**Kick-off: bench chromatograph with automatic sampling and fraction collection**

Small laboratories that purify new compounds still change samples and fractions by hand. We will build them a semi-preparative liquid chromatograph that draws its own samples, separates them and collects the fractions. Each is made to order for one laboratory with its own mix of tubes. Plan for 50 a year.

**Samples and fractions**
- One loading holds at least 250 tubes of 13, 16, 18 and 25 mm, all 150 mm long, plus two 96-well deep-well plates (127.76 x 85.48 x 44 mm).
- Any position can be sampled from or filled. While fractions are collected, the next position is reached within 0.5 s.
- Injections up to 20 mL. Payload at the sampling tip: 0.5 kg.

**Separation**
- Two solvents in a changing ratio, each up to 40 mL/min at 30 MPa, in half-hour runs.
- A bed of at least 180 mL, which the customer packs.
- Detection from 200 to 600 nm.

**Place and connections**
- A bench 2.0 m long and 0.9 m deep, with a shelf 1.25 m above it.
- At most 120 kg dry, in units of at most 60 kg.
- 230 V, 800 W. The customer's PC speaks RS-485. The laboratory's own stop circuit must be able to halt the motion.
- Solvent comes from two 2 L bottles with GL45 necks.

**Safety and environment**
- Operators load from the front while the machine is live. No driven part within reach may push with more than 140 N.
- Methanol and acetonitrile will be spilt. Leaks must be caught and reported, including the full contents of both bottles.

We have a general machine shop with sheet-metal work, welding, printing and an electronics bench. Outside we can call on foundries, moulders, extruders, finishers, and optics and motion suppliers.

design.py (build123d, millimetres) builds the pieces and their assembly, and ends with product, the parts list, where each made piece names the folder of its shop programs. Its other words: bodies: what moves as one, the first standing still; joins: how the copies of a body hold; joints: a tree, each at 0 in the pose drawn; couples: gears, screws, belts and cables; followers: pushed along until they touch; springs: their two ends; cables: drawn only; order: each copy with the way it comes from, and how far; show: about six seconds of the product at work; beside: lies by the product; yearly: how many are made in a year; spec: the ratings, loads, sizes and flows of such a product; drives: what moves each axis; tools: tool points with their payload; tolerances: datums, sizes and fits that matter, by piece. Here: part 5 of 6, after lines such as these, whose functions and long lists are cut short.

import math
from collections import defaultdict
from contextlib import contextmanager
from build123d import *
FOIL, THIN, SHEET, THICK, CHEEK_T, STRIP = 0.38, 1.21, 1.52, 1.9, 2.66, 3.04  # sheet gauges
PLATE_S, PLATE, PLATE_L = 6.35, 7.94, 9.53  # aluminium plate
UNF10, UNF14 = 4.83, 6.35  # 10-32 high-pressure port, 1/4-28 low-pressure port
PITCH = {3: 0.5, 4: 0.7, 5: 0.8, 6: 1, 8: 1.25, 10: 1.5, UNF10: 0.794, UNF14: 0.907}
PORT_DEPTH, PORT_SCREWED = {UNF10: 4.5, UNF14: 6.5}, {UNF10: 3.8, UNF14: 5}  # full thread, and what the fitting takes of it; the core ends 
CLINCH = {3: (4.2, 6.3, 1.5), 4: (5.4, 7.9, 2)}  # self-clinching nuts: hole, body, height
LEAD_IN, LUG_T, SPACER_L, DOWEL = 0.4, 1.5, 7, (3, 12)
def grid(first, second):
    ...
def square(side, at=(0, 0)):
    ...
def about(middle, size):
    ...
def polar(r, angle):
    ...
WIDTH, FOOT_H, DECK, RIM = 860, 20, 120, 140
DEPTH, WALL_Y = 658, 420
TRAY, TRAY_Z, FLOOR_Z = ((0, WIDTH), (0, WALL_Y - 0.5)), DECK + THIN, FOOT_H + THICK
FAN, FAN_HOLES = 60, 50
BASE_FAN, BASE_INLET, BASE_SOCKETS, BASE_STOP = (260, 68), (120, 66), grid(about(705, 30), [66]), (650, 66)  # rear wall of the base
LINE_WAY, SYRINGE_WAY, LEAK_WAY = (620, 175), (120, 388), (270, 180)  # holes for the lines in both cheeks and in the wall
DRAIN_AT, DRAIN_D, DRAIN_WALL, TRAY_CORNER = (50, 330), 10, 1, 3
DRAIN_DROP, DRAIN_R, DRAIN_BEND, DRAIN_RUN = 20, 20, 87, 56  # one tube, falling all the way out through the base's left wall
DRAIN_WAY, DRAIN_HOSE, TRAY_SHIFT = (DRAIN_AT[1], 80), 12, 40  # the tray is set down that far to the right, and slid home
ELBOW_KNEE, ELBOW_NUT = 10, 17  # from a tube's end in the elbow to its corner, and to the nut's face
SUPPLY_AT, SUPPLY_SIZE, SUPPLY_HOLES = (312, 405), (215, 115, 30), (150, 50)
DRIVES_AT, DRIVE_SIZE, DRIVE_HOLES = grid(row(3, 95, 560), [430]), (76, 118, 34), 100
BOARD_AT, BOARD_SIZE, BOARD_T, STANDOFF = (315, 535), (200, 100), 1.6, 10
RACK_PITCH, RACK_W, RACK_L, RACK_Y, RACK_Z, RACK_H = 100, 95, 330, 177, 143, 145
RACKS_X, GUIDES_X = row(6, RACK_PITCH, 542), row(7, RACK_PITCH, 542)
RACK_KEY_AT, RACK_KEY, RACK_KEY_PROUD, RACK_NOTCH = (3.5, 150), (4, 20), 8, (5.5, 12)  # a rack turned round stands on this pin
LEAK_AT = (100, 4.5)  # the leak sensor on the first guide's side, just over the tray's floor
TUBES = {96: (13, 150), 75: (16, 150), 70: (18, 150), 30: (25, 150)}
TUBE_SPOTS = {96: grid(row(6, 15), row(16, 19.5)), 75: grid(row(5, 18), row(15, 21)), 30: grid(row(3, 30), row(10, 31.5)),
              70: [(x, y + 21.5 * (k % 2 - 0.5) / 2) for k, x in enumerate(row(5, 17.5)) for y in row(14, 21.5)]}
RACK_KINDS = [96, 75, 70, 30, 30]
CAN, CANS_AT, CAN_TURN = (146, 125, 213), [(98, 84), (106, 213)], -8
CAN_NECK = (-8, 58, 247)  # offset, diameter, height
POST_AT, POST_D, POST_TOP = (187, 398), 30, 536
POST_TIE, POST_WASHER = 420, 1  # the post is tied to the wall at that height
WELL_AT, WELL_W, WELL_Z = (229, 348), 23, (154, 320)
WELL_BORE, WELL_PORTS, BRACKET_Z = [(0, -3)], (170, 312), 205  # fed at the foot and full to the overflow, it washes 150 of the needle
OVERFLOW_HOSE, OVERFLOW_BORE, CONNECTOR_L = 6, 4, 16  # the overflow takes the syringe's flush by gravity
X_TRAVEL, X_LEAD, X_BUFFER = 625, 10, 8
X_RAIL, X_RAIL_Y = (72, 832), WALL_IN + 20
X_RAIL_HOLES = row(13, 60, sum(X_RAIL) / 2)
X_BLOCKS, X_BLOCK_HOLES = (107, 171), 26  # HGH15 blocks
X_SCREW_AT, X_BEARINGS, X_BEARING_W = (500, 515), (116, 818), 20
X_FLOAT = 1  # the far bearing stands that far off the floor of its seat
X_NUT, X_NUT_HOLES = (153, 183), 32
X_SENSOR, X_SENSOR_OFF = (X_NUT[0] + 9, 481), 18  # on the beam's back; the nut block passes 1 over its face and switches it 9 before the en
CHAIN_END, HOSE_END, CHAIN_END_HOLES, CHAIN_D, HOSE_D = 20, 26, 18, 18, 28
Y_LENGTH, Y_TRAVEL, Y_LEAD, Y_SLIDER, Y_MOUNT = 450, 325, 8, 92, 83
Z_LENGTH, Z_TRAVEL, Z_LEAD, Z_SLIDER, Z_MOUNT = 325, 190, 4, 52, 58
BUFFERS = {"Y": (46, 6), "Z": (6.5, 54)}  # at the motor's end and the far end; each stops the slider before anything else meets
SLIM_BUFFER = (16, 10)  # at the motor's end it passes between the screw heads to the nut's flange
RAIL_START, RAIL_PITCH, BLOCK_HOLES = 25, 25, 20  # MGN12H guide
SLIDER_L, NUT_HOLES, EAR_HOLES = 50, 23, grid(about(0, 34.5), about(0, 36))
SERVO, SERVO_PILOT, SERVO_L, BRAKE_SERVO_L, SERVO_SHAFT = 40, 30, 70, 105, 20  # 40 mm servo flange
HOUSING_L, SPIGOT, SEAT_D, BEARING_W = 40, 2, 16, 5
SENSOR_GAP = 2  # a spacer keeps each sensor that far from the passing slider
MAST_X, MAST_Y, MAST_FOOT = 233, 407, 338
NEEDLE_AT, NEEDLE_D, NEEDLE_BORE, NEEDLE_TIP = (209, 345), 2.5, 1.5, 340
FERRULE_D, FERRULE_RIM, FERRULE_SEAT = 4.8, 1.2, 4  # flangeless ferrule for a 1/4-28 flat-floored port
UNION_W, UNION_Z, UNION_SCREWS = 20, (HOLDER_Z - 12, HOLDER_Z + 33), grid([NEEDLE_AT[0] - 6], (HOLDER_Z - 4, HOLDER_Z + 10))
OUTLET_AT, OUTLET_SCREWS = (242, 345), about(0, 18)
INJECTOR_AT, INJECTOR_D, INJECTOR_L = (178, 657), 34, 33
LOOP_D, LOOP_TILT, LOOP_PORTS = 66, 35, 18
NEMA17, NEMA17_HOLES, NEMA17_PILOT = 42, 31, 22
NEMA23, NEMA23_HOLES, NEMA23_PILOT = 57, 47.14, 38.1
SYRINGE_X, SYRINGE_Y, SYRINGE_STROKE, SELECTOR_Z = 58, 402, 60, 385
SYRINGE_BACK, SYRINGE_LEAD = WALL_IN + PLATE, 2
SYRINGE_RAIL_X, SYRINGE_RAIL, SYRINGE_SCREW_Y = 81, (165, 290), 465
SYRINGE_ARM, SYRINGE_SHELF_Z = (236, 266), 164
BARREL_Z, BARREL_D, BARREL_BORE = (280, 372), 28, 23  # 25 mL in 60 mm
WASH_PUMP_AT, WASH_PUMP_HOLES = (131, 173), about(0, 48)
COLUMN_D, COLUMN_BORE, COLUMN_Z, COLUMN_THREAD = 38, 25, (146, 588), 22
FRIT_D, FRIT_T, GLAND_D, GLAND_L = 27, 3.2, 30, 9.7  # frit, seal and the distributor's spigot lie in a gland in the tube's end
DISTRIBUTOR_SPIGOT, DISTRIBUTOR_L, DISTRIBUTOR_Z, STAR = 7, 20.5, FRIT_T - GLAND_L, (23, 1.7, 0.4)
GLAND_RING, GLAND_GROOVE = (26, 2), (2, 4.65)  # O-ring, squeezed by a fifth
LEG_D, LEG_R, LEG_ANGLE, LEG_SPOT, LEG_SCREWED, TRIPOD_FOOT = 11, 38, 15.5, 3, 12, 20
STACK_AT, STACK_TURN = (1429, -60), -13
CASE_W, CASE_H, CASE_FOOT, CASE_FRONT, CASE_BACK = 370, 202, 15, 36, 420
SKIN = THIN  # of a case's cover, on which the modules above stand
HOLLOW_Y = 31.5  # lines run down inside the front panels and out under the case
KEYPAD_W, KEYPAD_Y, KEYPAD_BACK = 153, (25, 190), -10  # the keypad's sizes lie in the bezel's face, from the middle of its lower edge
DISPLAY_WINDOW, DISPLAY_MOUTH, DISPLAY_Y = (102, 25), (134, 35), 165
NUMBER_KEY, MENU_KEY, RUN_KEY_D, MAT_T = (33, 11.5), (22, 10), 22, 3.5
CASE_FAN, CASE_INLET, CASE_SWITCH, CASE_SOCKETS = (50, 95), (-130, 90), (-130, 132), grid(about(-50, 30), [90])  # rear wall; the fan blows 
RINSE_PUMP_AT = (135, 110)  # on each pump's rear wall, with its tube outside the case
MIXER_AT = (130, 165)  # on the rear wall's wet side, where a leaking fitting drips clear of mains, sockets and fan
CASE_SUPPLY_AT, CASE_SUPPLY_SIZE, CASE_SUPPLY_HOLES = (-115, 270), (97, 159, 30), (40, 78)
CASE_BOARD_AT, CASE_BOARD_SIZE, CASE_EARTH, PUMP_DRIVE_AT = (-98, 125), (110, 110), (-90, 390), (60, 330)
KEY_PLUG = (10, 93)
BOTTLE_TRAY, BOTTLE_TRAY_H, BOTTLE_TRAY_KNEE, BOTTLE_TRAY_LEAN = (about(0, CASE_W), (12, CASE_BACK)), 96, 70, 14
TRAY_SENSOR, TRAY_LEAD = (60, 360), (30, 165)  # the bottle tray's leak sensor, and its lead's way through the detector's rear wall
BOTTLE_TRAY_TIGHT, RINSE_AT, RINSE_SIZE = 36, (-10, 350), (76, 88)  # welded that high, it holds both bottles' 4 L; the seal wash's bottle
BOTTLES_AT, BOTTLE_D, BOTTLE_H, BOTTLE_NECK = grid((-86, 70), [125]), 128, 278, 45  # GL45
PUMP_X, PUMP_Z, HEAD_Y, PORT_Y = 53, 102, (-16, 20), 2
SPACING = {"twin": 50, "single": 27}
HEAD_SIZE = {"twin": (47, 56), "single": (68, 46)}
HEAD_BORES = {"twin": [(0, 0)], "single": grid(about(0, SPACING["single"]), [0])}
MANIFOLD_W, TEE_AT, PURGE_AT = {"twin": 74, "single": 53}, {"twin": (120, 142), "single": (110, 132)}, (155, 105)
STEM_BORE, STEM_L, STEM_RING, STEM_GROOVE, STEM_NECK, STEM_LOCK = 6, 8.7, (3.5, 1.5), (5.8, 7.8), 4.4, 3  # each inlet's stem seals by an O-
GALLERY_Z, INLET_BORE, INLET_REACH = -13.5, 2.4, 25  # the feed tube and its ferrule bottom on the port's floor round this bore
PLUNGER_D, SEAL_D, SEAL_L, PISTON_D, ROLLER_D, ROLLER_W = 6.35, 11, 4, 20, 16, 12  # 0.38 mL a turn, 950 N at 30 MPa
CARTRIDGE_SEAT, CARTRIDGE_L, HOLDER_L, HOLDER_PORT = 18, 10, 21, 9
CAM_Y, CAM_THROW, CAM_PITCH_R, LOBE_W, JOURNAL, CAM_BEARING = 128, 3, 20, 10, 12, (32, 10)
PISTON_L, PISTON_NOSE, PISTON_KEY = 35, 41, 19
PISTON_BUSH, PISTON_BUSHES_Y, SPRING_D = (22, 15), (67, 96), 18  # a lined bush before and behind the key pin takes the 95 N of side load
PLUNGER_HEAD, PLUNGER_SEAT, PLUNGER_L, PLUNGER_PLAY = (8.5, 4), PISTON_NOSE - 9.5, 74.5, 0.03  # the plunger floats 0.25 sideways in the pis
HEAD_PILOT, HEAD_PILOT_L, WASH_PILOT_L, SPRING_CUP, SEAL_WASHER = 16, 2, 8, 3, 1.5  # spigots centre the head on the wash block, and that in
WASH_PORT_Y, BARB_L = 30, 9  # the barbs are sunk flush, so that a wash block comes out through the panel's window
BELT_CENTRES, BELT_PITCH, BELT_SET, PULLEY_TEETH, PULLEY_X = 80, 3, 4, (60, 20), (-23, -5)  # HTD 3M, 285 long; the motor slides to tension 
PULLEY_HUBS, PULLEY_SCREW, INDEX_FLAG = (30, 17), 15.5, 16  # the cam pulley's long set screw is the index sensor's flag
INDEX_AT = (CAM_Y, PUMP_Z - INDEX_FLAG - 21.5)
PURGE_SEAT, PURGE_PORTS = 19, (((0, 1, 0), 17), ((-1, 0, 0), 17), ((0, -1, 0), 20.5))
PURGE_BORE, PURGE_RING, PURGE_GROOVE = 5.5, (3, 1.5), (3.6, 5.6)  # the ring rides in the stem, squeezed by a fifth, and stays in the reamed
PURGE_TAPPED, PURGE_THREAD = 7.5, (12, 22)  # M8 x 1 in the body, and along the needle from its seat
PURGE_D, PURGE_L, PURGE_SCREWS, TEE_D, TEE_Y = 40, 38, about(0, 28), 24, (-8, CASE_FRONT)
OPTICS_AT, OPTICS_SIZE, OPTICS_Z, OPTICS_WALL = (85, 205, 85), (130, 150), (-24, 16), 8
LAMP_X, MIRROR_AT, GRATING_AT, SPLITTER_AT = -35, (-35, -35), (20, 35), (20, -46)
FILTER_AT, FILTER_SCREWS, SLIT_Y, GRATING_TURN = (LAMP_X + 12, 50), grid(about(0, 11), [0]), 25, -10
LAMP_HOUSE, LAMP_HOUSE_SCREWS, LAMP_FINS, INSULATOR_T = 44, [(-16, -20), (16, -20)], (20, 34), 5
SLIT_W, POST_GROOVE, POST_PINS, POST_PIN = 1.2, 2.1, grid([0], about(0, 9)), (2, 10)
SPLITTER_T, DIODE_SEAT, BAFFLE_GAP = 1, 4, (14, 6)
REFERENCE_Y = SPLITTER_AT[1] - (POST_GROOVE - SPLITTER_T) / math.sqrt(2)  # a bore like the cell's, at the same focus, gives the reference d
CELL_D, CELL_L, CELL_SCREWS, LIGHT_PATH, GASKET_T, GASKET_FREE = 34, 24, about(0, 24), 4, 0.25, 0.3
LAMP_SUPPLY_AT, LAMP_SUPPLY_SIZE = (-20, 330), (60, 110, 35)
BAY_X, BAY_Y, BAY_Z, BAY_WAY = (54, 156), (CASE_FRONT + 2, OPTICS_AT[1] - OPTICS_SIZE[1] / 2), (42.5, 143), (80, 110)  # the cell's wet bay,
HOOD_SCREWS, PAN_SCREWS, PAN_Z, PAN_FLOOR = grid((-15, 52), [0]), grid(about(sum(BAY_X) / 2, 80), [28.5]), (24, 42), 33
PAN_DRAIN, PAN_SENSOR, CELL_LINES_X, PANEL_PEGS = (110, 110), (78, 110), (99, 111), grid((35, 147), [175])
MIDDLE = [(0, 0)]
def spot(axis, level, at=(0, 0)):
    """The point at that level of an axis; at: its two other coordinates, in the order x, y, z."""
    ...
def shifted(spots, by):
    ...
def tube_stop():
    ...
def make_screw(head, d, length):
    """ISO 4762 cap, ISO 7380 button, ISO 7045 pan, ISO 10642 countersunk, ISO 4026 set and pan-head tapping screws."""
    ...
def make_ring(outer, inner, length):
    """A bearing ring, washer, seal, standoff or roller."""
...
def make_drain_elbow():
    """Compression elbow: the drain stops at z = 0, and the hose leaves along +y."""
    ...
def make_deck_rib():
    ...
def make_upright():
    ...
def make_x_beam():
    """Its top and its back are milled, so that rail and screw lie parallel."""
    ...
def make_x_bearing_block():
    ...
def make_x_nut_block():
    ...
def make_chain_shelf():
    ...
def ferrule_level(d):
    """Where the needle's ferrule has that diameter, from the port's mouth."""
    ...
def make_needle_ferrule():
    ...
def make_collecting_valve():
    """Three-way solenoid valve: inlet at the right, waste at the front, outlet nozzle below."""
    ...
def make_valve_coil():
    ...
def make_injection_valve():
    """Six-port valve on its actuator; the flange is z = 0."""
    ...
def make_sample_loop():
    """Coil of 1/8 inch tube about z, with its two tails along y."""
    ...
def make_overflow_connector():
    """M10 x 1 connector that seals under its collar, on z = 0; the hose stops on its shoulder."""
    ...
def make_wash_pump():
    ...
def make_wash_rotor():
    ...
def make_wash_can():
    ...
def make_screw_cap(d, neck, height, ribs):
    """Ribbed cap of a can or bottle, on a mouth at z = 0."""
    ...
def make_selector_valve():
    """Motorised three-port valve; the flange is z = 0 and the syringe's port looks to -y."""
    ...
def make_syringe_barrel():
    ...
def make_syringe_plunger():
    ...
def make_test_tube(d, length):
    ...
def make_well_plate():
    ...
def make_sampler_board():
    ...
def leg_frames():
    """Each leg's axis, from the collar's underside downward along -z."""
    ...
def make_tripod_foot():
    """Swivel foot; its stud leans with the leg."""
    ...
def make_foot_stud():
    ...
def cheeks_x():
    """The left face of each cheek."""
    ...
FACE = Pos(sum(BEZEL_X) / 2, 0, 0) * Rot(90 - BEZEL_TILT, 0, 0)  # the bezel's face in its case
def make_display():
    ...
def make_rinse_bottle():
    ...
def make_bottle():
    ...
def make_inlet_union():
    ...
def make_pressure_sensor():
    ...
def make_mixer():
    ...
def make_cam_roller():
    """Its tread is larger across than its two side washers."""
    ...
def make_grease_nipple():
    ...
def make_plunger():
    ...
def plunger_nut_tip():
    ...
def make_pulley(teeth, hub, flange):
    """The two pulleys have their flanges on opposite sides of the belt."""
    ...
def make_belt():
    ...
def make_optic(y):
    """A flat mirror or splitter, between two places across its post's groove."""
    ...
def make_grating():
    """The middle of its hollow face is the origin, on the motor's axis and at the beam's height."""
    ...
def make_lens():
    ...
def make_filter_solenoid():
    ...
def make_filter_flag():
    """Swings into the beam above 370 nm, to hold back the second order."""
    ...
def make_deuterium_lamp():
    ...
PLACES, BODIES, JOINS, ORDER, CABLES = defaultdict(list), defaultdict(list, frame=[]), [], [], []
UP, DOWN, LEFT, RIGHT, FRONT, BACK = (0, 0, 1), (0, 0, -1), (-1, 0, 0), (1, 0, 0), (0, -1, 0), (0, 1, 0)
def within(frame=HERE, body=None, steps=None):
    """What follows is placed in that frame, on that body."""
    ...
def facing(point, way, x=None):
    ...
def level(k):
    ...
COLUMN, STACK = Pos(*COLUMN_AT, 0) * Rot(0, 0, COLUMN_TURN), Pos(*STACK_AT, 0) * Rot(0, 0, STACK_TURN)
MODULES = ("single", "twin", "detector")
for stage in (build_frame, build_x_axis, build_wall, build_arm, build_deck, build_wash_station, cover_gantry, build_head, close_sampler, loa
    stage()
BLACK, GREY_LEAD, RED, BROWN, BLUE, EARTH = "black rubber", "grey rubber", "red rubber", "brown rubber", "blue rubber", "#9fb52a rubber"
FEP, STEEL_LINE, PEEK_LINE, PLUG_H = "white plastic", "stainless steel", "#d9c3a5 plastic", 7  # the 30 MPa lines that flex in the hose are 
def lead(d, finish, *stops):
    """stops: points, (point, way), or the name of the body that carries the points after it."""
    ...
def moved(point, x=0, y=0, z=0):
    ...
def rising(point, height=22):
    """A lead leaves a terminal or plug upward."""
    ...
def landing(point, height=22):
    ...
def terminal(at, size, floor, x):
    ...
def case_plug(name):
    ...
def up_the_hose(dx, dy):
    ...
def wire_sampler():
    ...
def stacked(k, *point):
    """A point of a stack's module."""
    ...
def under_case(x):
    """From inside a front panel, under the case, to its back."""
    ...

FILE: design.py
def to_cell(side):
    """From the back of the detector to the cell's lower (-1) or upper port."""
    x, y, z = OPTICS_AT[0] + SPLITTER_AT[0], BAY_Y[1] - CELL_L / 2, OPTICS_AT[2] + side * (CELL_D / 2 + 8.3)
    line = CELL_LINES_X[side > 0]
    out = [((x, y, z), (0, 0, side)), ((x, y - 8, z + 8 * side), FRONT), ((line, HOLLOW_Y + 8, z + 8 * side), FRONT), ((line, HOLLOW_Y, z + 8 * side - 8), DOWN), *under_case(line)]
    return [(stacked(2, *point), tuple(Vector(stacked(2, 0, 0, 0)) - Vector(stacked(2, *way)))) for point, way in out[::-1]]


def link_instruments():
    """One RS-485 bus runs from the PC through the sampler and both pumps to the detector."""
    socket, back = lambda k, n: stacked(k, *spot("y", CASE_BACK - 10, CASE_SOCKETS[n])), (*polar(1, 90 + STACK_TURN), 0)
    leaving = lambda point: ((point, back), (moved(point, *(25 * v for v in back)), back))
    entering = lambda point: [(at, tuple(-v for v in way)) for at, way in leaving(point)[::-1]]
    x, z = BASE_SOCKETS[1]
    lead(5, GREY_LEAD, ((x, DEPTH - 10, z), BACK), ((x, DEPTH + 15, z), BACK), ((WIDTH, DEPTH + 60, 3), RIGHT), (stacked(0, -160, 540, 3 - CASE_FOOT), (1, -0.6, 0)), *entering(socket(0, 0)))
    for k in range(len(MODULES) - 1):
        lead(5, GREY_LEAD, *leaving(socket(k, 1)), stacked(k, -45, CASE_BACK + 65, CASE_H), *entering(socket(k + 1, 0)))

def plumb_sampler():
    tap = lambda k: (INJECTOR_AT[0] + polar(LOOP_PORTS / 2, 60 * k - LOOP_TILT)[0], MAST_Y - INJECTOR_L, INJECTOR_AT[1] + polar(LOOP_PORTS / 2, 60 * k - LOOP_TILT)[1])
    to_port = lambda k: (moved(tap(k), 0, -6, 7), (tap(k), BACK))
    through_cheek = lambda dy: (*[((x, LINE_WAY[0] + dy, LINE_WAY[1]), LEFT) for x in (WIDTH + 8, WIDTH - 30)], (600, 640 + dy, 350))
    on_bench = lambda dy: (((WIDTH + 70, LINE_WAY[0] + dy, 2), (-1, 0.4, 0)), ((WIDTH + 22, LINE_WAY[0] + dy, 50), UP), ((WIDTH + 22, LINE_WAY[0] + dy, LINE_WAY[1] - 16), UP))
    column = lambda *point: tuple((COLUMN * Pos(*point)).position)
    reach, valve_z = DISTRIBUTOR_Z + DISTRIBUTOR_L + 9, MAST_FOOT + STRIP + 11
    dip = lambda k: [((*shifted(CANS_AT, polar(CAN_NECK[0], CAN_TURN))[k], TRAY_Z + z), UP) for z in (8, CAN_NECK[2] + 6)]

    # Sample: can, syringe, injection valve with its loop, needle.
    lead(3.2, FEP, *dip(0), (70, 200, 430), (12, 370, 420), ((SYRINGE_X - 25, SYRINGE_Y, SELECTOR_Z), RIGHT))
    lead(3.2, FEP, ((SYRINGE_X + 25, SYRINGE_Y, SELECTOR_Z), RIGHT), (108, 400, SYRINGE_WAY[1]), ((SYRINGE_WAY[0], WALL_Y - 2, SYRINGE_WAY[1]), BACK), ((SYRINGE_WAY[0], WALL_Y + 12, SYRINGE_WAY[1]), BACK), (300, 560, 370),
         *up_the_hose(7.5, -5), (207, 388, 832), (190, 372, 740), (164, 367, 680), (tap(4), BACK))
    lead(1.6, FEP, "Y", (tap(5), FRONT), moved(tap(5), 9, -6, 0), (200, 362, 690), (201, 351, 790), (207, 343, 795), "Z", ((*NEEDLE_AT, UNION_Z[1] + 12), DOWN))

    # Eluent: mixer, injection valve, column, flow cell, collecting valve, waste.
    mixer = lambda x, y=0, z=0: stacked(1, MIXER_AT[0] + x, CASE_BACK + 12 + y, MIXER_AT[1] + z)
    lead(1.6, PEEK_LINE, (mixer(-36), (*polar(-1, STACK_TURN), 0)), (mixer(-52, 10, -24), DOWN), (mixer(-52, 10, -350), DOWN), (stacked(0, 30, 468, -13), (-1, 0.4, 0)), (stacked(0, -210, 500, -13), (-1, 0.6, 0)),
         *on_bench(-3), *through_cheek(-3), *up_the_hose(4, -7), (208, 388, 838), (198, 372, 760), *to_port(1))
    lead(1.6, PEEK_LINE, (column(0, 0, COLUMN_Z[0] - reach), DOWN), column(-6, 30, 60), (column(-30, 150, 2), (-0.1, 1, 0)), *on_bench(0), *through_cheek(0), *up_the_hose(1.5, -7), (207, 384, 843), (194, 368, 765), *to_port(2))
    lead(1.6, STEEL_LINE, (column(0, 0, COLUMN_Z[1] + reach), UP), column(0, 20, COLUMN_Z[1] + reach + 14), column(0, 36, 560), column(0, 54, 350), column(14, 110, 120), (column(40, 200, 2), (0.4, 1, 0)),
         (stacked(0, -205, 440, -13), (1, 0.3, 0)), (stacked(0, -60, 465, -13), (1, -0.2, 0)), stacked(0, 70, 470, 70), stacked(1, 96, 462, 60), *to_cell(-1))
    lead(1.6, "clear", *[(point, tuple(-v for v in way)) for point, way in to_cell(1)[::-1]], stacked(1, 108, 466, 60), stacked(0, 80, 478, 70), (stacked(0, -60, 490, -13), (-1, 0.4, 0)), *on_bench(3), *through_cheek(3),
         *up_the_hose(-7.5, -7), (243, 378, 843), (248, 357, 838), (250, 348, 810), (252, 346, 560), (260, 345, valve_z + 60), (274, 345, valve_z + 14), ((OUTLET_AT[0] + 24, OUTLET_AT[1], valve_z), LEFT))

    # Waste: both lines leave at the left and run to the back, outside the base.
    elbow = tuple((Pos(*DRAIN_AT, TRAY_Z) * drain_end() * Pos(0, ELBOW_KNEE, -ELBOW_KNEE)).position)
    lead(3.2, FEP, ((-18, DEPTH + 60, 2), FRONT), ((-18, DEPTH, 50), UP), ((-18, LINE_WAY[0], LINE_WAY[1] - 16), UP), *[((x, *LINE_WAY), RIGHT) for x in (-3, 30)], (400, 632, 300),
         *up_the_hose(-4, -6), (233, 378, 843), (234, 356, 840), (235, 346, 810), (236, 338, 560), (241, 310, valve_z + 35), ((OUTLET_AT[0], OUTLET_AT[1] - 24, valve_z), BACK))
    lead(DRAIN_HOSE, FEP, (elbow, BACK), (moved(elbow, y=30), BACK), ((elbow[0], DEPTH + 60, DRAIN_HOSE / 2), BACK))

    # Needle wash: can, pump, well, drain.
    stub = lambda side: (WASH_PUMP_AT[0] + 30, WALL_Y - 11, WASH_PUMP_AT[1] + 9 * side)
    lead(3.2, FEP, *dip(1), (116, 282, 402), (150, 345, 230), moved(stub(-1), 4, -28, 0), moved(stub(-1), 7.5, -9, 0), (stub(-1), LEFT))
    feed, overflow = [(WELL_AT[0], WELL_AT[1] + WELL_W / 2 + out, z) for out, z in zip((12, CONNECTOR_L), WELL_PORTS)]
    lead(3.2, FEP, (stub(1), RIGHT), moved(stub(1), 7.5, -9, 0), moved(stub(1), 5, -32, 2), (188, 368, 176), moved(feed, -14, 17), (feed, FRONT))
    lead(OVERFLOW_HOSE, FEP, (overflow, BACK), (moved(overflow, 0, 28, -28), DOWN), (204, 366, 234), (160, 322, 200), (85, 326, 172), ((*DRAIN_AT, TRAY_Z + 8), DOWN), ((*DRAIN_AT, TRAY_Z - DRAIN_DROP), DOWN))


def wire_module(name):
    supply = lambda x: terminal(CASE_SUPPLY_AT, CASE_SUPPLY_SIZE, SHEET, x)
    inlet, switch, face = (CASE_INLET[0], CASE_BACK - 28, CASE_INLET[1]), (CASE_SWITCH[0], CASE_BACK - 24, CASE_SWITCH[1]), lambda *point: tuple((FACE * Pos(*point)).position)
    floor_lug, cover_lug = [(CASE_EARTH[0] + 10, CASE_EARTH[1], z) for z in (SHEET + 4.7, CASE_H - SKIN - 4.7)]
    for k, core in enumerate((BROWN, BLUE)):
        side = 10 * k - 5
        lead(2.5, core, (moved(inlet, side), FRONT), (moved(inlet, side, -16, 18), UP), (moved(switch, side, 0, -6), BACK))
        lead(2.5, core, (moved(switch, side, 0, 6), FRONT), moved(switch, side - 8, -38, -20), *landing(supply(-36 + 10 * k), 40))
    lead(2.5, EARTH, (moved(inlet, z=-8), FRONT), (-110, 376, 55), *landing(floor_lug, 14))
    lead(2.5, EARTH, *rising(floor_lug, 12), (-105, 365, 48), *landing(supply(-16), 26))
    lead(2.5, EARTH, *rising(floor_lug, 30), (-92, 310, 110), moved(cover_lug, z=-22), (cover_lug, UP))  # long enough to lift the cover off
    for k, core in enumerate((RED, BLACK)):
        lead(2.2, core, *rising(supply(8 * k), 26), (-128 + 5 * k, 250, 52), *landing(moved(case_plug("power"), 4 * k - 2), 26))
    for k, (x, z) in enumerate(CASE_SOCKETS):
        lead(4, GREY_LEAD, *rising(case_plug(f"data {k + 1}"), 26), (x - 8, 280, 82), ((x, CASE_BACK - 26, z), BACK))
    lead(3, BLACK, *rising(case_plug("fan"), 30), (-90, 290, 120), (0, 360, 116), ((CASE_FAN[0] - 26, CASE_BACK - SHEET - 25, CASE_FAN[1] + 18), BACK))
    lead(5, GREY_LEAD, *rising(case_plug("keys"), 26), face(*KEY_PLUG, -45), face(*KEY_PLUG, KEYPAD_BACK - MAT_T - BOARD_T - PLUG_H))
    lead(4, GREY_LEAD, *rising(case_plug("display"), 36), face(0, DISPLAY_Y - 6, -45), face(0, DISPLAY_Y, KEYPAD_BACK - 10))
    stepper_drive = lambda x: (PUMP_DRIVE_AT[0] + x, PUMP_DRIVE_AT[1] - DRIVE_SIZE[1] / 2 + 6, SHEET + 14)
    for k, core in enumerate((RED, BLACK)):
        lead(2.2, core, *rising(supply(16 + 6 * k), 26), (-20, 306 - 6 * k, 52), *landing(stepper_drive(-26 + 8 * k), 24))
    lead(4, GREY_LEAD, *rising(case_plug("drive"), 28), (-50, 235, 54), (-12, 251, 52), (50, 247, 46), *landing(stepper_drive(0), 22))
    if name == "detector":
        optics = lambda *point: moved(point, *OPTICS_AT)
        lamp_supply = lambda x: (LAMP_SUPPLY_AT[0] + x, LAMP_SUPPLY_AT[1] - LAMP_SUPPLY_SIZE[1] / 2 + 6, SHEET + 14)
        grating_motor = lambda z: (optics(GRATING_AT[0] - NEMA17 / 2, GRATING_AT[1], OPTICS_Z[0] + z), RIGHT)
        into_bay = lambda dz: [((x, BAY_WAY[0], BAY_WAY[1] + dz), RIGHT) for x in about(BAY_X[0], 12)]
        lead(4, BLACK, *rising(stepper_drive(16), 20), (68, 262, 48), (64, 246, 40), grating_motor(-26))
        lead(4, GREY_LEAD, *rising(case_plug("encoder")), (15, 210, 36), grating_motor(-42))
        lead(3, BLACK, *rising(case_plug("aux"), 26), (-30, 200, 50), (30, 235, 36), (optics(*FILTER_AT, OPTICS_Z[0] - 8), UP), (optics(*FILTER_AT, OPTICS_Z[0] + OPTICS_WALL), UP))
        for k, core in enumerate((RED, BLACK)):
            lead(2.2, core, *rising(supply(28 + 6 * k), 26), (-58, 310 - 8 * k, 60), *landing(lamp_supply(-18 + 8 * k), 28))
        lead(3, GREY_LEAD, *rising(case_plug("lamp"), 26), (-65, 225, 60), *landing(lamp_supply(2), 26))
        lead(5, BLACK, *rising(lamp_supply(16), 40), (2, 292, 135), *landing(optics(LAMP_X, (OPTICS_SIZE[1] + LAMP_HOUSE) / 2 + INSULATOR_T, 44), 18))
        lead(3, BLACK, *rising(case_plug("sample")), (0, 92, 95), *into_bay(2), optics(SPLITTER_AT[0] - 10, -122, 6), (optics(SPLITTER_AT[0], -OPTICS_SIZE[1] / 2 - CELL_L - 2, 0), BACK))
        lead(3, GREY_LEAD, *rising(case_plug("leak")), (-5, 76, 92), *into_bay(-2), ((PAN_SENSOR[0], BAY_WAY[0], 70), DOWN), ((PAN_SENSOR[0], PAN_SENSOR[1] - 6, PAN_FLOOR + 3.5), BACK))
        (x, z), (tx, ty), lift = TRAY_LEAD, TRAY_SENSOR, CASE_H + CASE_FOOT
        sensor = (tx - 3.5, ty + 6, lift + THIN + LEAK_AT[1])  # in the bottle tray, on the index input that the detector doesn't need
        lead(3, GREY_LEAD, *rising(case_plug("index")), (-45, 200, 140), (-5, 330, 168), *[((x, y, z), BACK) for y in (CASE_BACK - 12, CASE_BACK + 4)],
             ((x + 5, CASE_BACK + 14, lift + 40), UP), ((x + 15, CASE_BACK, lift + BOTTLE_TRAY_H + 8), FRONT), (moved(sensor, y=34, z=40), DOWN), (sensor, FRONT))
        lead(3, BLACK, *rising(case_plug("reference")), (10, 160, 46), (60, 172, 42), (155, 172, 48), optics(84, REFERENCE_Y, -12), (optics(OPTICS_SIZE[0] / 2 + 2, REFERENCE_Y, 0), LEFT))
    else:
        lead(5, BLACK, *rising(stepper_drive(16), 40), (70, 268, 94), ((65, CAM_Y + BELT_CENTRES + NEMA23 / 2, PUMP_Z), FRONT))
        lead(3, GREY_LEAD, *rising(case_plug("index")), (-28, 118, 36), ((cheeks_x()[0] - 3.5, INDEX_AT[0], INDEX_AT[1] - 6), UP))
        lead(3, GREY_LEAD, *rising(case_plug("pressure"), 30), (-34, 110, 125), (50, 100, 158), (140, 104, 135), ((PURGE_AT[0], CASE_FRONT + 44, PURGE_AT[1]), FRONT))
        lead(3, BLACK, *rising(case_plug("aux"), 26), (-62, 255, 92), (70, 322, 104), ((RINSE_PUMP_AT[0], CASE_BACK - 44, RINSE_PUMP_AT[1]), BACK))


def plumb_pump(k, pump):
    """The lines pass under the case to its back."""
    h, (tx, tz), (px, pz), lift = HEAD_SIZE[pump][1], TEE_AT[pump], PURGE_AT, CASE_H + CASE_FOOT
    first, second = [(x, PORT_Y, PUMP_Z + h / 2 - CARTRIDGE_SEAT + CARTRIDGE_L + HOLDER_L + 9) for x in about(PUMP_X, SPACING[pump])]
    tee, purge, under = TEE_D / 2 + 8.3, PURGE_D / 2 + 8.3, -CASE_FOOT / 2
    to_back = lambda x: ((x, 12, 8), ((x, 34, under), BACK), ((x, CASE_BACK + 4, under), BACK))
    bridge = tz + tee + 7
    lead(1.6, STEEL_LINE, (first, UP), ((first[0], PORT_Y, bridge - 7), UP), ((first[0] + 7, PORT_Y, bridge), RIGHT), ((tx - 7, PORT_Y, bridge), RIGHT), ((tx, PORT_Y, tz + tee), DOWN))
    lead(1.6, STEEL_LINE, (second, UP), moved(second, 7, 0, 8), moved(second, 14, 0, -2), ((tx - tee, PORT_Y, tz), RIGHT))
    lead(1.6, STEEL_LINE, ((tx, PORT_Y, tz - tee), DOWN), (tx + 1, 10, pz + 1), ((px - purge, CASE_FRONT - PURGE_PORTS[1][1], pz), RIGHT))
    inlet = (moved((MIXER_AT[0], CASE_BACK + 12, MIXER_AT[1]), 36), LEFT) if pump == "twin" else ((MIXER_AT[0], CASE_BACK + 22, MIXER_AT[1] + lift), FRONT)
    rise = ((178, 436, 30), moved(inlet[0], 14, 0, -20)) if pump == "twin" else ((150, 450, 30), moved(inlet[0], 10, 18, -24))
    lead(1.6, STEEL_LINE, ((px, CASE_FRONT - PURGE_PORTS[0][1], pz + purge), UP), (px + 13, 19, pz + purge + 12), (px + 25, 19, pz + 15), (px + 23, 16, 50), *to_back(px + 15), *rise, inlet)
    lead(1.6, FEP, ((px, CASE_FRONT - PURGE_PORTS[2][1], pz - purge), DOWN), *to_back(px + 6), (px + 6, CASE_BACK + 40, under - 2))
    (bx, by), tray = BOTTLES_AT[k], (len(MODULES) - k) * lift
    lead(3.2, "clear", ((PUMP_X + MANIFOLD_W[pump] / 2 + 12, PORT_Y, PUMP_Z - h / 2 - 24 + GALLERY_Z), RIGHT), *to_back(113), (100 - 8 * k, 452, 40), (bx, 445, tray + 90), (bx, 330, tray + 220), (bx, by + 30, tray + BOTTLE_H + 22),
         ((bx, by, tray + BOTTLE_H + 2), DOWN), ((bx, by, tray + 12), DOWN))

    # Seal wash: the rinse pump sends 15 mL/min from the bottle through both chambers and back into the bottle, above the liquid. At rest its rollers shut the line.
    (low_1, high_1), (low_2, high_2) = [[(x, WASH_PORT_Y, z) for z in about(PUMP_Z, h)] for x in about(PUMP_X, SPACING[pump])]
    delivery, suction = [(x, CASE_BACK + 11, RINSE_PUMP_AT[1] - 30) for x in about(RINSE_PUMP_AT[0], 18)]
    (back_x, draw_x), y, behind = about(RINSE_AT[0], 3.6), about(RINSE_AT[1], 3.6)[k], CASE_BACK + 32 - 7 * k
    to_bottle = lambda x, end: (((x, behind, tray - 40), UP), ((x, behind, tray + 80), UP), ((x, 395, tray + 124 - 6 * k), FRONT), ((x, y, tray + RINSE_SIZE[1] + 4), DOWN), ((x, y, tray + end), DOWN))
    lead(3.2, "clear", (suction, DOWN), (moved(suction, 14, 8, -16), RIGHT), (moved(suction, 28, 16, 0), UP), (moved(suction, 28, 24, 70), UP), *to_bottle(draw_x, 8))
    lead(3.2, "clear", (low_1, DOWN), *under_case(low_1[0]), (low_1[0] + 22, delivery[1] + 2, 16), (moved(delivery, z=-20), UP), (delivery, UP))
    lead(3.2, "clear", (high_1, UP), ((PUMP_X, HOLLOW_Y, high_1[2] + 9 + SPACING[pump] / 2), RIGHT), (high_2, DOWN))
    lead(3.2, "clear", (low_2, DOWN), *under_case(low_2[0]), (low_2[0] - 14, behind, 14), ((back_x + 12, behind, 90), UP), *to_bottle(back_x, RINSE_SIZE[1] - 20))


wire_sampler()
plumb_sampler()
link_instruments()
for k, name in enumerate(MODULES):
    with within(level(k)):
        wire_module(name)
        if name == "detector":
            lead(3.2, "clear", *[((*PAN_DRAIN, z), DOWN) for z in (PAN_Z[0] - 9, 0)], *[((PAN_DRAIN[0] - 5, y, -10), BACK) for y in (PAN_DRAIN[1] + 16, CASE_BACK + 40)])
        else:
            plumb_pump(k, name)


# ================================================================== pieces
ALU, EXTRUDED, STAINLESS, WETTED, STEEL = "aluminium 6061-T6", "aluminium 6063-T6", "stainless steel 304", "stainless steel 316", "steel DC01"
GREY, DARK = "#c8c9c6 paint", "#2f3440 paint"


def thread(male, d, start, end, pitch=None):
    return {"male": male, "d": d, "pitch": pitch or PITCH[d], "from": list(start), "to": list(end)}


def tapped(d, span, spots=MIDDLE, axis="z", pitch=None):
    return [thread(False, d, spot(axis, span[0], s), spot(axis, span[1], s), pitch) for s in spots]


def stud(d, span, pitch=None):
    return [thread(True, d, (0, 0, span[0]), (0, 0, span[1]), pitch)]


MADE = [  # material, finish, pieces
    (STAINLESS, "brushed stainless steel", "Base, Deck rib, Tray, Tray corner, Drain, Cell hood, Plunger nut, Y cover, Z cover, Foot plate, Leg, Slit, Optics lid, "
     "Rack frame, Hole plate 96, Hole plate 75, Hole plate 70, Hole plate 30, Plate shelf"),
    (ALU, "aluminium", "Upright, X bearing block, X nut block, Root plate, Coupling housing, Bearing block, End cap, Slider, Carriage plate, Mast plate, Mast cleat, Hose stay, Needle plate, Wash post, Wash bracket, "
     "Syringe plate, Syringe shelf, Syringe carriage, Collar, Column bush, Twin cam housing, Single cam housing, Pillar, Lamp house"),
    ("aluminium 5052-H32", "aluminium", "Bottom cover, Deck lid, Rear wall, Top cover, Top rib, Rear cover, Hatch, Chain shelf, Syringe guard"),
    (ALU, "black anodised aluminium", "Optical box, Optic post, Grating holder"),
    (EXTRUDED, "aluminium", "X beam, Y channel, Z channel"),
    ("duplex stainless steel 1.4462", "stainless steel", "Column tube"),
    (WETTED, "stainless steel", "Needle, Column cap, Distributor, Twin head, Single head, Twin wash block, Single wash block, Check holder, Outlet tee, Purge body, Purge needle, Flow cell, Window screw"),
    ("PTFE", "#d9c3a5 plastic", "Needle union, Wash well"),
    ("PTFE", "white plastic", "Column seal"),
    ("PPS-GF40", "black plastic", "Twin manifold, Single manifold"),  # bears the solvents, and doesn't creep under the fittings
    ("acetal (POM)", "white plastic", "Needle guide, Needle nut, Plate nest, Drip pan"),
    ("acetal (POM)", "black plastic", "Rack guide, Purge knob"),
    ("phenolic laminate", "brown plastic", "Lamp insulator"),
    (STEEL, GREY, "Chassis, Detector chassis, Case cover, Bottle tray, Bottle tray corner, Sensor block"),
    (STEEL, "zinc steel", "Drive cheek"),
    ("PETG", GREY, "Bezel, Detector panel, Twin panel, Single panel"),
    ("PETG", DARK, "Key panel"),
    ("silicone", "#15161c rubber", "Key mat"),
    ("silicone", "#f07f28 rubber", "Run key"),
    ("alloy steel 42CrMo4", "steel", "Twin camshaft, Single camshaft"),
    ("stainless steel 303", "stainless steel", "Piston"),
    ("spring steel", "steel", "Piston spring"),
    ("FR4", "green plastic", "Sampler board, Module board, Key board")]
PLANNED_THREADS = {
    "Needle nut": stud(UNF14, (ferrule_level(FERRULE_SEAT), 0.6)), "Needle union": tapped(UNF14, (UNION_Z[0], UNION_Z[0] + PORT_DEPTH[UNF14]), [NEEDLE_AT]),
    "Column tube": [t for side in (1, -1) for t in stud(COLUMN_D, [side * ((COLUMN_Z[1] - COLUMN_Z[0]) / 2 - z) for z in (0, COLUMN_THREAD + 1)], 1.5)],
    "Column cap": tapped(COLUMN_D, (0, COLUMN_THREAD + 1), pitch=1.5), "Leg": stud(8, (LEG_SCREWED, 2)),
    "Collar": [thread(False, 8, *[(f * Pos(0, 0, LEG_SPOT + z)).position for z in (0, LEG_SCREWED + 2)]) for f in leg_frames()],
    "Check holder": stud(8, (0, 8.5), 1), "Purge needle": stud(8, PURGE_THREAD, 1), "Purge body": tapped(8, (PURGE_L, PURGE_L - PURGE_TAPPED), pitch=1),
    "Plunger nut": stud(10, (plunger_nut_tip(), -1.3), 1), "Piston": tapped(10, (PISTON_NOSE, PLUNGER_SEAT + 2), pitch=1),
    "Window screw": stud(12, (2, 7.5), 1), "Flow cell": tapped(12, (0, 7), pitch=1) + tapped(12, (CELL_L, CELL_L - 7), pitch=1),
    **{f"{pump.capitalize()} head": [t for side in (1, -1) for t in tapped(8, (side * h / 2, side * (h / 2 - HOLDER_PORT)), [(x, PORT_Y) for x, _ in HEAD_BORES[pump]], pitch=1)] for pump, (_, h) in HEAD_SIZE.items()}}


def bought(name, shape, finish="steel", grams=None, threads=None, material=None):
    """shape: a function and its sizes."""
    return {"bought": name, "shape": shape, "finish": finish, **({"grams": grams} if grams else {}), **({"threads": threads} if threads else {}), **({"material": material} if material else {})}


def standard(name, *shape, **more):
    return {"bought": name, "shape": shape, **more}


def ball_rail(name, length):
    size = f"linear guide MGN12H, rail {length} long"
    return {f"{name} rail": bought(size, (make_rail, 12, 8, length, rail_holes(length), 3), grams=round(0.65 * length)),
            f"{name} guide block": bought(size, (make_guide_block, (27, 45.4, 13), 3, (12, 8), BLOCK_HOLES, 3, 3.5), grams=54, threads=tapped(3, (13, 9.5), square(BLOCK_HOLES)))}


def ball_screw(name, d, lead_mm, journal, end, length, nut):
    size = f"ball screw {d} x {lead_mm}, {length:.0f} long, with flanged nut"
    return {f"{name} ball screw": bought(size, (make_ball_screw, d, journal, end, length), threads=stud(journal, (-19, -10)), material="steel"),
            f"{name} ball nut": bought(size, (make_screw_nut, d, *nut), material="steel")}


def ball_bearing(size, bore, inner, outer, width):
    return {f"Bearing {size} inner": standard(f"BEARING {size}", make_ring, inner, bore, width), f"Bearing {size} outer": standard(f"BEARING {size}", make_ring, outer, inner, width)}


def stepper(name, rotor, size, side, length, pilot, holes, screw, shaft, grams):
    return {name: bought(size, (make_stepper, side, length, pilot, holes, screw, shaft[0]), "black paint", grams, tapped(screw, (0, -8), square(holes))),
            rotor: bought(size, (make_shaft, shaft[0], (4.2 - length, shaft[1]), shaft[2], pilot), material="steel")}


def servo(name, size, length, grams):
    return {name: bought(size, (make_servo, length), "aluminium", grams), name + " rotor": bought(size, (make_shaft, 8, (6.2 - length, SERVO_SHAFT)), material="steel")}


def cased(name, size, holes, grams):
    return bought(name, (make_unit, size, holes), "zinc steel", grams, tapped(4, (0, 7), holes))


X_GUIDE, SYRINGE_DRIVE = "linear guide HGH15CA, rail 760 long, two blocks", "stepper NEMA 17 24 V 1.2 A with Tr8x2 lead screw and nut"
INJECTOR, COLLECTOR = "six-port injection valve 35 MPa with gear motor 24 V 20 W, end stops and two position switches", "three-way solenoid valve 24 V 4 W, fluoropolymer"
WASH_PUMP, SWIVEL, SYRINGE = "peristaltic pump with gear motor 24 V 5 W", "swivel foot M6", "glass syringe 25 mL, 60 stroke"
ORDER_FILTER, SELECTOR = "rotary solenoid 24 V 3 W with 360 nm long-pass filter flag", "three-port valve with gear motor 24 V 10 W, end stops and two position switches"
FITTING_THREAD = {d: stud(d, (1, -length)) for d, length in PORT_SCREWED.items()}
BOUGHT = {
    "X rail": bought(X_GUIDE, (make_rail, 15, 15, X_RAIL[1] - X_RAIL[0], [x - X_RAIL[0] for x in X_RAIL_HOLES], 4), grams=1100),
    "X guide block": bought(X_GUIDE, (make_guide_block, (34, 61.4, 28), 4.3, (15, 15), X_BLOCK_HOLES, 4, 5), grams=180, threads=tapped(4, (28, 23), square(X_BLOCK_HOLES))),
    **ball_rail("Y", Y_LENGTH - RAIL_START), **ball_rail("Z", Z_LENGTH - RAIL_START), **ball_rail("Syringe", SYRINGE_RAIL[1] - SYRINGE_RAIL[0]),
    **ball_screw("X", 12, X_LEAD, 8, 6, X_BEARINGS[1] - X_BEARINGS[0] - BEARING_W - X_FLOAT, (22, 30, 8, X_NUT_HOLES, 4)),
    **ball_screw("Y", 8, Y_LEAD, 5, 4, Y_LENGTH, (15, 22, 4, NUT_HOLES, 3)), **ball_screw("Z", 8, Z_LEAD, 5, 4, Z_LENGTH, (15, 22, 4, NUT_HOLES, 3)),
    **ball_bearing(625, 5, 8.5, SEAT_D, BEARING_W), **ball_bearing(688, 8, 10.6, SEAT_D, BEARING_W), **ball_bearing(6201, JOURNAL, 18.4, *CAM_BEARING),
    **servo("Servo", "servo motor 24 V 100 W, 0.32 N m, 3000 rpm, with encoder", SERVO_L, 420),
    **servo("Brake servo", "servo motor 24 V 50 W, 0.16 N m, 3000 rpm, with encoder and brake", BRAKE_SERVO_L, 560),
    **stepper("Syringe motor", "Syringe screw", SYRINGE_DRIVE, NEMA17, 40, NEMA17_PILOT, NEMA17_HOLES, 3, (8, 128, 0), 210),
    **stepper("Grating motor", "Grating motor rotor", "stepper NEMA 17 24 V 1 A, 0.9 degree, with 20-bit absolute encoder", NEMA17, 50, NEMA17_PILOT, NEMA17_HOLES, 3, (5, 16.5, 12), 220),
    **stepper("Pump motor", "Pump motor rotor", "stepper NEMA 23 24 V 4 A, 1.8 N m, 1.3 N m at 400 rpm", NEMA23, 76, NEMA23_PILOT, NEMA23_HOLES, 4, (8, 21, 15), 620),
    "Syringe nut": bought(SYRINGE_DRIVE, (make_screw_nut, 8, 10.2, 12, 4, 18, 3), "brass", material="brass"),
    **{f"Lock nut M{d}": bought(f"bearing lock nut M{d}", (make_lock_nut, d), threads=tapped(d, (0, -8)), material="steel") for d in (5, 8)},
    **{f"Coupling M{d}": bought(f"clamp coupling 19 x 22, bores 8 and {bore}", (make_coupling, bore), "aluminium", material="aluminium") for d, bore in ((5, 4), (8, 6))},
    **{f"Buffer {length}": bought(f"rubber buffer sleeve 22 x 13 x {length}", (make_ring, 22, 13, length), "black rubber", material="rubber") for length in (X_BUFFER, BUFFERS["Y"][1], BUFFERS["Z"][1])},
    **{f"Buffer {length}": bought(f"{stuff} buffer sleeve {SLIM_BUFFER[0]} x {SLIM_BUFFER[1]} x {length}, {shore} Shore A", (make_ring, *SLIM_BUFFER, length), "black rubber", material=stuff)
       for length, stuff, shore in ((BUFFERS["Y"][0], "polyurethane rubber", 95), (BUFFERS["Z"][0], "rubber", 70))},
    "Home sensor": bought("all-metal inductive sensor 24 V, range 3, 8 x 7 x 23", (make_sensor,), "black plastic"),
    **{piece: bought(f"{piece.lower()} link {size} with brass inserts", (make_chain_end, size), "black plastic", threads=tapped(3, (0, 5), grid([0], about(0, CHAIN_END_HOLES)))) for piece, size in (("Chain end", CHAIN_END), ("Hose end", HOSE_END))},
    "Injection valve": bought(INJECTOR, (make_injection_valve,), "#303236 paint", 420, tapped(3, (0, -7), square(NEMA17_HOLES))),
    "Injection rotor": bought(INJECTOR, (make_shaft, 16, (-65, PLATE + INJECTOR_L - 8.1)), grams=60),
    "Sample loop": bought("sample loop 25 mL, 1/8 inch stainless tube of 2.16 bore", (make_sample_loop,), "stainless steel", 240),
    "Collecting valve": bought(COLLECTOR, (make_collecting_valve,), "#d9c3a5 plastic", 16, tapped(3, (0, 6), grid(OUTLET_SCREWS, [0])) + tapped(UNF14, (12, 5.5), [(0, 11)], "x") + tapped(UNF14, (-12, -5.5), [(0, 11)], "y")),
    "Valve coil": bought(COLLECTOR, (make_valve_coil,), "stainless steel", 55),
    "Selector valve": bought(SELECTOR, (make_selector_valve,), "white plastic", 300, tapped(3, (0, -7), square(NEMA17_HOLES))
                             + [t for axis, face in (("x", 13), ("x", -13), ("y", -13)) for t in tapped(UNF14, (face, face / 2), [(0, SYRINGE_BACK - SYRINGE_Y)], axis)]),
    "Selector rotor": bought(SELECTOR, (make_shaft, 8, (-51, SYRINGE_BACK - SYRINGE_Y - 2.1)), grams=25),
    "Syringe barrel": bought(SYRINGE, (make_syringe_barrel,), "clear", threads=stud(UNF14, (BARREL_Z[1] + 5, BARREL_Z[1] - 1)), material="glass"),
    "Syringe plunger": bought(SYRINGE, (make_syringe_plunger,), "white plastic", 30, tapped(4, (SYRINGE_ARM[1], SYRINGE_ARM[1] + 13))),
    "Wash pump": bought(WASH_PUMP, (make_wash_pump,), "#8a8d90 plastic", 110), "Wash pump rotor": bought(WASH_PUMP, (make_wash_rotor,), "#d9c3a5 plastic"),
    "Tube fitting": bought("PEEK fitting 1/4-28", (make_fitting, UNF14, 8, 12), "#d9c3a5 plastic", threads=FITTING_THREAD[UNF14]),
    "Blue fitting": bought("PEEK fitting 1/4-28", (make_fitting, UNF14, 8, 12), "#1f5fc0 plastic", threads=FITTING_THREAD[UNF14]),
    "Port plug": bought("PEEK plug M6 with sealing collar", (make_plug, 6, 6), "black plastic", threads=stud(6, (6, 0))),
    "Capillary nut": bought("316 nut and ferrule 10-32", (make_fitting, UNF10, 6.35, 9), "stainless steel", threads=FITTING_THREAD[UNF10], material="stainless steel"),
    "Inlet union": bought("PEEK plug-in adapter 10-32, 6 mm stem with O-ring groove and locking neck", (make_inlet_union,), "white plastic", threads=FITTING_THREAD[UNF10]),
    "Needle ferrule": bought("ETFE flangeless ferrule 1/4-28 for 2.5 mm tube", (make_needle_ferrule,), "white plastic"),
    "Drain elbow": bought("stainless compression elbow, 10 mm to 12 mm tube", (make_drain_elbow,), "stainless steel", material="stainless steel"),
    "Overflow connector": bought("PVDF tube connector M10 x 1 with sealing collar, for 6 x 4 tube", (make_overflow_connector,), "white plastic", threads=stud(10, (0, -5), 1)),
    "Well plug": bought("PEEK plug M10 x 1 with sealing collar", (make_plug, 10, 5), "#d9c3a5 plastic", threads=stud(10, (5, 0), 1)),
    "Barb": bought("316 barb M5 for 2 mm bore, with sealing ring", (make_barb,), "stainless steel", threads=stud(5, (0, -4)), material="stainless steel"),
    "Leak sensor": bought("optical leak sensor 24 V, 8 x 7 x 23", (make_sensor,), "black plastic"),
    "Rinse bottle": bought("HDPE bottle 250 mL with a tube cap", (make_rinse_bottle,), "#f1f2f0 plastic", material="HDPE"),
    "Wash can": bought("HDPE can with side handle, 3.5 L", (make_wash_can,), "#f1f2f0 plastic", threads=[thread(True, CAN_NECK[1], (CAN_NECK[0], 0, CAN_NECK[2]), (CAN_NECK[0], 0, CAN_NECK[2] - 15), 4)], material="HDPE"),
    "Can cap": bought("screw cap 58", (make_screw_cap, 70, CAN_NECK[1], 19, 36), "#f1f2f0 plastic", threads=tapped(CAN_NECK[1], (0, -15), pitch=4)),

    "Bottle": bought("glass solvent bottle 2 L, GL45", (make_bottle,), "clear", threads=stud(BOTTLE_NECK, (BOTTLE_H, BOTTLE_H - 26), 4), material="glass"),
    "Bottle cap": bought("solvent cap GL45", (make_screw_cap, 64, BOTTLE_NECK, 33, 30), "#2248a8 plastic", threads=tapped(BOTTLE_NECK, (0, -26), pitch=4)),
    **{f"Tube {d}": bought(f"test tube {d} x {length}", (make_test_tube, d, length), "clear", material="glass") for d, length in TUBES.values()},
    "Well plate": bought("deep-well plate, 96 wells", (make_well_plate,), "white plastic", material="PP"),
    "Sampler foot": bought("rubber foot 35 x 20 with M4 stud", (make_foot, 35, FOOT_H), "black rubber", threads=stud(4, (6, 0)), material="rubber"),
    "Case foot": bought("rubber foot 30 x 15 with M4 stud", (make_foot, 30, CASE_FOOT), "black rubber", threads=stud(4, (6, 0)), material="rubber"),
    "Tray foot": bought("self-adhesive rubber foot 30 x 15", (make_foot, 30, CASE_FOOT, False), "black rubber", material="rubber"),
    "Tripod foot": bought(SWIVEL, (make_tripod_foot,), "black rubber", material="rubber"), "Foot stud": bought(SWIVEL, (make_foot_stud,), "stainless steel", threads=stud(6, (15, 5)), material="stainless steel"),
    "Grommet": bought("rubber grommet for a 30 hole", (make_grommet, 30, 24, THICK), "black rubber", material="rubber"),
    "Line grommet": bought("rubber grommet for a 12 hole", (make_grommet, 12, 9, SHEET), "black rubber", material="rubber"),
    "Rocker switch": bought("two-pole rocker switch 250 V 16 A", (make_rocker_switch,), "black plastic"),
    "Green lamp": bought("panel lamp 6 mm, 24 V", (make_lamp,), "#2c8a45 plastic"), "Red lamp": bought("panel lamp 6 mm, 24 V", (make_lamp,), "#a82420 plastic"),
    "Fan": bought("fan 60 x 25, 24 V 2 W, with M4 inserts", (make_fan,), "black plastic", threads=tapped(4, (0, 25), square(FAN_HOLES))),
    "Mains inlet": bought("IEC C14 inlet 250 V with two 4 A fuses", (make_inlet,), "black plastic"), "Data socket": bought("RJ45 panel socket", (make_socket,), "black plastic"),
    "Stop socket": bought("two-pole panel socket for an outside stop loop, with shorting plug", (make_socket,), "black plastic"),
    "Sampler supply": cased("power supply 230 V to 24 V 350 W", SUPPLY_SIZE, grid(about(0, SUPPLY_HOLES[0]), about(0, SUPPLY_HOLES[1])), 760),
    "Servo drive": cased("servo drive 24 V, 6 A, 18 A peak, with torque-limit input and brake output", DRIVE_SIZE, grid([0], about(0, DRIVE_HOLES)), 280),
    "Module supply": cased("power supply 230 V to 24 V 150 W", CASE_SUPPLY_SIZE, grid(about(0, CASE_SUPPLY_HOLES[0]), about(0, CASE_SUPPLY_HOLES[1])), 480),
    "Stepper drive": cased("microstepping drive 24 V, 1 to 5.6 A peak, 256 microsteps, off without a live enable input", DRIVE_SIZE, grid([0], about(0, DRIVE_HOLES)), 230),
    "Lamp supply": cased("deuterium lamp supply 24 V 45 W", LAMP_SUPPLY_SIZE, grid([0], about(0, 80)), 260),
    "Display": bought("vacuum fluorescent display 20 x 2, 5 V", (make_display,), "#140c14 plastic", 55),
    "Frit": bought("316 frit 2 um", (make_ring, FRIT_D, 0, FRIT_T), "stainless steel", 9),
    "Packing": bought("reversed-phase resin, 10 um beads, as a slurry", (make_ring, COLUMN_BORE, 0, COLUMN_Z[1] - COLUMN_Z[0] - 2 * GLAND_L), "white plastic", 140, material="resin"),
    "Plunger": bought("sapphire plunger 6.35 with steel head", (make_plunger,), "white plastic", 11),
    "Backup ring": bought("PEEK backup ring for a 6.35 x 11 plunger seal", (make_ring, SEAL_D - 0.05, PLUNGER_D + 0.1, SEAL_L), "#d9c3a5 plastic"),
    "Seal washer": bought("stainless washer 18 x 7 x 1.5", (make_ring, SPRING_D, 7, SEAL_WASHER), "stainless steel", material="stainless steel"),
    "Plunger seal": bought("spring-energised PTFE seal 6.35 x 11 x 4", (make_ring, SEAL_D + 0.08, PLUNGER_D, SEAL_L), "black plastic", material="PTFE"),
    "Check cartridge": bought("ruby check valve cartridge 6 x 10", (make_ring, 6, 1.5, CARTRIDGE_L), "#d9c3a5 plastic"),
    "Cam roller": bought("needle track roller NATR5, 5 x 16 x 12", (make_cam_roller,), material="steel"),
    "Piston bush": bought("wrapped plain bush 20 x 22 x 15, PTFE-lined bronze", (make_ring, PISTON_BUSH[0] + 0.05, PISTON_D, PISTON_BUSH[1]), "bronze", material="bronze"),
    "Grease nipple": bought("grease nipple DIN 71412 A M6", (make_grease_nipple,), "zinc steel", threads=stud(6, (0, -5)), material="steel"),
    "Pressure sensor": bought("strain-gauge pressure sensor 40 MPa, M10 x 1, with PEEK nose gasket", (make_pressure_sensor,), "stainless steel", 55, stud(10, (7, -1), 1)),
    "Mixer": bought("static gradient mixer, 316", (make_mixer,), "stainless steel", 170, tapped(4, (0, 8), grid(about(0, 40), [0]))),
    **{piece: bought(f"timing pulley HTD 3M, {n} teeth, one flange", (make_pulley, n, hub, flange), "aluminium", threads=[t for axis in "xy" for t in tapped(4, (hub / 2, 4), [(0, PULLEY_SCREW)], axis)], material="aluminium")
       for piece, n, hub, flange in zip(("Cam pulley", "Motor pulley"), PULLEY_TEETH, PULLEY_HUBS, (11, 0))},
    "Pump belt": bought("timing belt HTD 285-3M-9", (make_belt,), "black rubber", material="rubber"),
    "Deuterium lamp": bought("deuterium lamp 30 W", (make_deuterium_lamp,), "clear", 70),
    "Grating": bought("concave holographic grating 1200 lines, 20 x 12, corrected for arms of 150 and 120 at 38 degrees", (make_grating,), "chrome", material="glass"),
    "Mirror": bought("UV mirror 16 x 16", (make_optic, about(0, 2)), "chrome", material="glass"),
    "Filter solenoid": bought(ORDER_FILTER, (make_filter_solenoid,), "black paint", 16, tapped(3, (0, 6), FILTER_SCREWS)), "Filter flag": bought(ORDER_FILTER, (make_filter_flag,), "clear", 2),
    "Beam splitter": bought("silica beam splitter 16 x 16 x 1", (make_optic, (-POST_GROOVE / 2, SPLITTER_T - POST_GROOVE / 2)), "clear", material="glass"),
    "Lens": bought("plano-convex silica lens 12.6, focal length 20", (make_lens,), "clear", material="glass"), "Cell window": bought("silica window 7.9 x 2", (make_ring, 7.9, 0, 2), "clear", material="glass"),
    "Cell gasket": bought("PTFE gasket 7.9 x 1.6 x 0.3", (make_ring, 7.9, 1.6, GASKET_FREE), "white plastic", material="PTFE"),
    "Post washer": bought("PTFE sealing washer 30 x 8.4 x 1", (make_ring, POST_D, 8.4, POST_WASHER), "white plastic", material="PTFE"),
    **{piece: standard(f"ORING {bore}x{cord}", make_o_ring, bore, cord)  # FFKM, as they meet solvents
       for piece, (bore, cord) in (("Guide seal", (5, 1.5)), ("Purge seal", PURGE_RING), ("Inlet seal", STEM_RING), ("Gland ring", GLAND_RING))},
    "Spacer": bought("aluminium spacer 8 x 4.3 x 7", (make_ring, 8, 4.3, SPACER_L), "aluminium", material="aluminium"),
    "Sensor spacer": bought("aluminium spacer 8 x 3.2 x 2", (make_ring, 8, 3.2, SENSOR_GAP), "aluminium", material="aluminium"),
    "Long spacer": bought("aluminium spacer 8 x 3.2 x 18", (make_ring, 8, 3.2, X_SENSOR_OFF), "aluminium", material="aluminium"),
    "Key spacer": bought("nylon spacer 6 x 3.2 x 3.5", (make_ring, 6, 3.2, MAT_T), "white plastic", material="PA6"),
    "Earth lug": bought("ring terminal M4 with toothed washer", (make_earth_lug,), "zinc steel", material="copper"), "Earth nut": standard("ISO4032 M4", make_nut),
    "Insert": standard("INSERT M3x4", make_insert), "E-clip": standard("DIN6799 5", make_e_clip),
    "Photodiode": bought("UV photodiode TO-5", (make_ring, 9.1, 0, 6), "chrome"),
    "Magnet": bought("neodymium disc magnet 6 x 3", (make_ring, 6, 0, 3), "chrome", material="steel"),
    **{f"Dowel {d}x{length}": standard(f"ISO2338 {d}x{length}", make_pin, d, length, finish="stainless steel") for d, length in (DOWEL, RACK_KEY, POST_PIN)},
    **{f"Clinch nut M{d}": standard(f"CLINCH M{d}", make_clinch_nut, d) for d in CLINCH},
    **{f"Hardened clinch nut M{d}": standard(f"CLINCH M{d}", make_clinch_nut, d, finish="stainless steel", material="hardened stainless steel") for d in CLINCH},  # type SP, for sheet up to 90 HRB
    "Standoff": standard(f"STANDOFF M3x{STANDOFF}", make_ring, 4.2, 3, STANDOFF), "Roller pin": standard("ISO2338 5x18", make_pin, 5, 18), "Key pin": standard("ISO2338 12x45", make_pin, ROLLER_W, 45)}
NORMS = {"Cap": "ISO4762", "Button": "ISO7380", "Pan": "ISO7045", "Countersunk": "ISO10642", "Set": "ISO4026", "Tapping": "TAPPING"}
for piece in PLACES:  # screws are A2 stainless; those on the axes, pulleys and pump drives go in with thread locker
    head, _, size = piece.partition(" screw ")
    if head in NORMS:
        BOUGHT[piece] = standard(f"{NORMS[head]} {size}", make_screw, head, *map(float, size.lstrip("M").split("x")), finish="stainless steel")
PIECES = {piece: {key: value for key, value in entry.items() if key != "shape"} for piece, entry in BOUGHT.items()}
for material, finish, names in MADE:
    for piece in names.split(", "):
        PIECES[piece] = {"folder": piece.lower().replace(" ", "_"), "material": material, "finish": finish, **({"threads": PLANNED_THREADS[piece]} if piece in PLANNED_THREADS else {})}


def copies(piece, shape=None):
    if shape is None:
        make, *sizes = BOUGHT[piece]["shape"]
        shape = make(*sizes)
    return [at * shape for at in PLACES[piece]]


def over(point, rack, tube):
    """X and Y that bring a point of the head over a tube."""
    x, y = TUBE_SPOTS[RACK_KINDS[rack]][tube]
    return {"X": RACKS_X[rack] + x - point[0], "Y": RACK_Y + y - point[1]}


def purge_flow(pump):
    """From the purge valve's inlet to its drain."""
    body = level(MODULES.index(pump)) * facing(spot("y", CASE_FRONT, PURGE_AT), FRONT)
    inlet, drain = [list((body * Pos(Vector(way) * (PURGE_D / 2 - tube_stop() - 2) + Vector(0, 0, z))).position) for way, z in PURGE_PORTS[1:]]
    return {"of": "water", "bar": 300, "in": inlet, "out": drain, "open": {pump + " purge valve": 720}, "shut": {pump + " purge valve": 0}, "bore": 0.8}


if __name__ == "__main__":
    assembly = Compound(children=[
        *copies("Base", make_base()),  # Base
        *copies("Deck rib", make_deck_rib()),  # Deck rib
        *copies("Hardened clinch nut M4"),  # Hardened clinch nut M4
        *copies("Hardened clinch nut M3"),  # Hardened clinch nut M3
        *copies("Clinch nut M4"),  # Clinch nut M4
        *copies("Clinch nut M3"),  # Clinch nut M3
        *copies("Rocker switch"),  # Rocker switch
        *copies("Green lamp"),  # Green lamp
        *copies("Red lamp"),  # Red lamp
        *copies("Fan"),  # Fan
        *copies("Button screw M4x10"),  # Button screw M4x10
        *copies("Mains inlet"),  # Mains inlet
        *copies("Button screw M3x8"),  # Button screw M3x8
        *copies("Data socket"),  # Data socket
        *copies("Stop socket"),  # Stop socket
        *copies("Button screw M4x8"),  # Button screw M4x8
        *copies("Earth lug"),  # Earth lug
        *copies("Earth nut"),  # Earth nut
        *copies("Grommet"),  # Grommet
        *copies("Upright", make_upright()),  # Upright
        *copies("Cap screw M5x12"),  # Cap screw M5x12
        *copies("Bottom cover", make_bottom_cover()),  # Bottom cover
        *copies("Sampler supply"),  # Sampler supply
        *copies("Servo drive"),  # Servo drive
        *copies("Standoff"),  # Standoff
        *copies("Sampler board", make_sampler_board()),  # Sampler board
        *copies("Button screw M3x6"),  # Button screw M3x6
        *copies("Sampler foot"),  # Sampler foot
        *copies("X beam", make_x_beam()),  # X beam
        *copies("Cap screw M5x20"),  # Cap screw M5x20
        *copies("Chain shelf", make_chain_shelf()),  # Chain shelf
        *copies("Cap screw M4x10"),  # Cap screw M4x10
        *copies("Chain end"),  # Chain end
        *copies("Hose end"),  # Hose end
        *copies("X rail"),  # X rail
        *copies("Cap screw M4x16"),  # Cap screw M4x16
        *copies("X guide block"),  # X guide block
        *copies("Spacer"),  # Spacer
        *copies("Long spacer"),  # Long spacer
        *copies("Home sensor"),  # Home sensor
        *copies("Button screw M3x20"),  # Button screw M3x20
        *copies("Dowel 3x12"),  # Dowel 3x12
        *copies("X ball screw"),  # X ball screw
        *copies("X ball nut"),  # X ball nut
        *copies("X nut block", make_x_nut_block()),  # X nut block
        *copies("Button screw M4x16"),  # Button screw M4x16
        *copies("Buffer 8"),  # Buffer 8
        *copies("X bearing block", make_x_bearing_block()),  # X bearing block
        *copies("Bearing 688 outer"),  # Bearing 688 outer
        *copies("Bearing 688 inner"),  # Bearing 688 inner
        *copies("Lock nut M8"),  # Lock nut M8
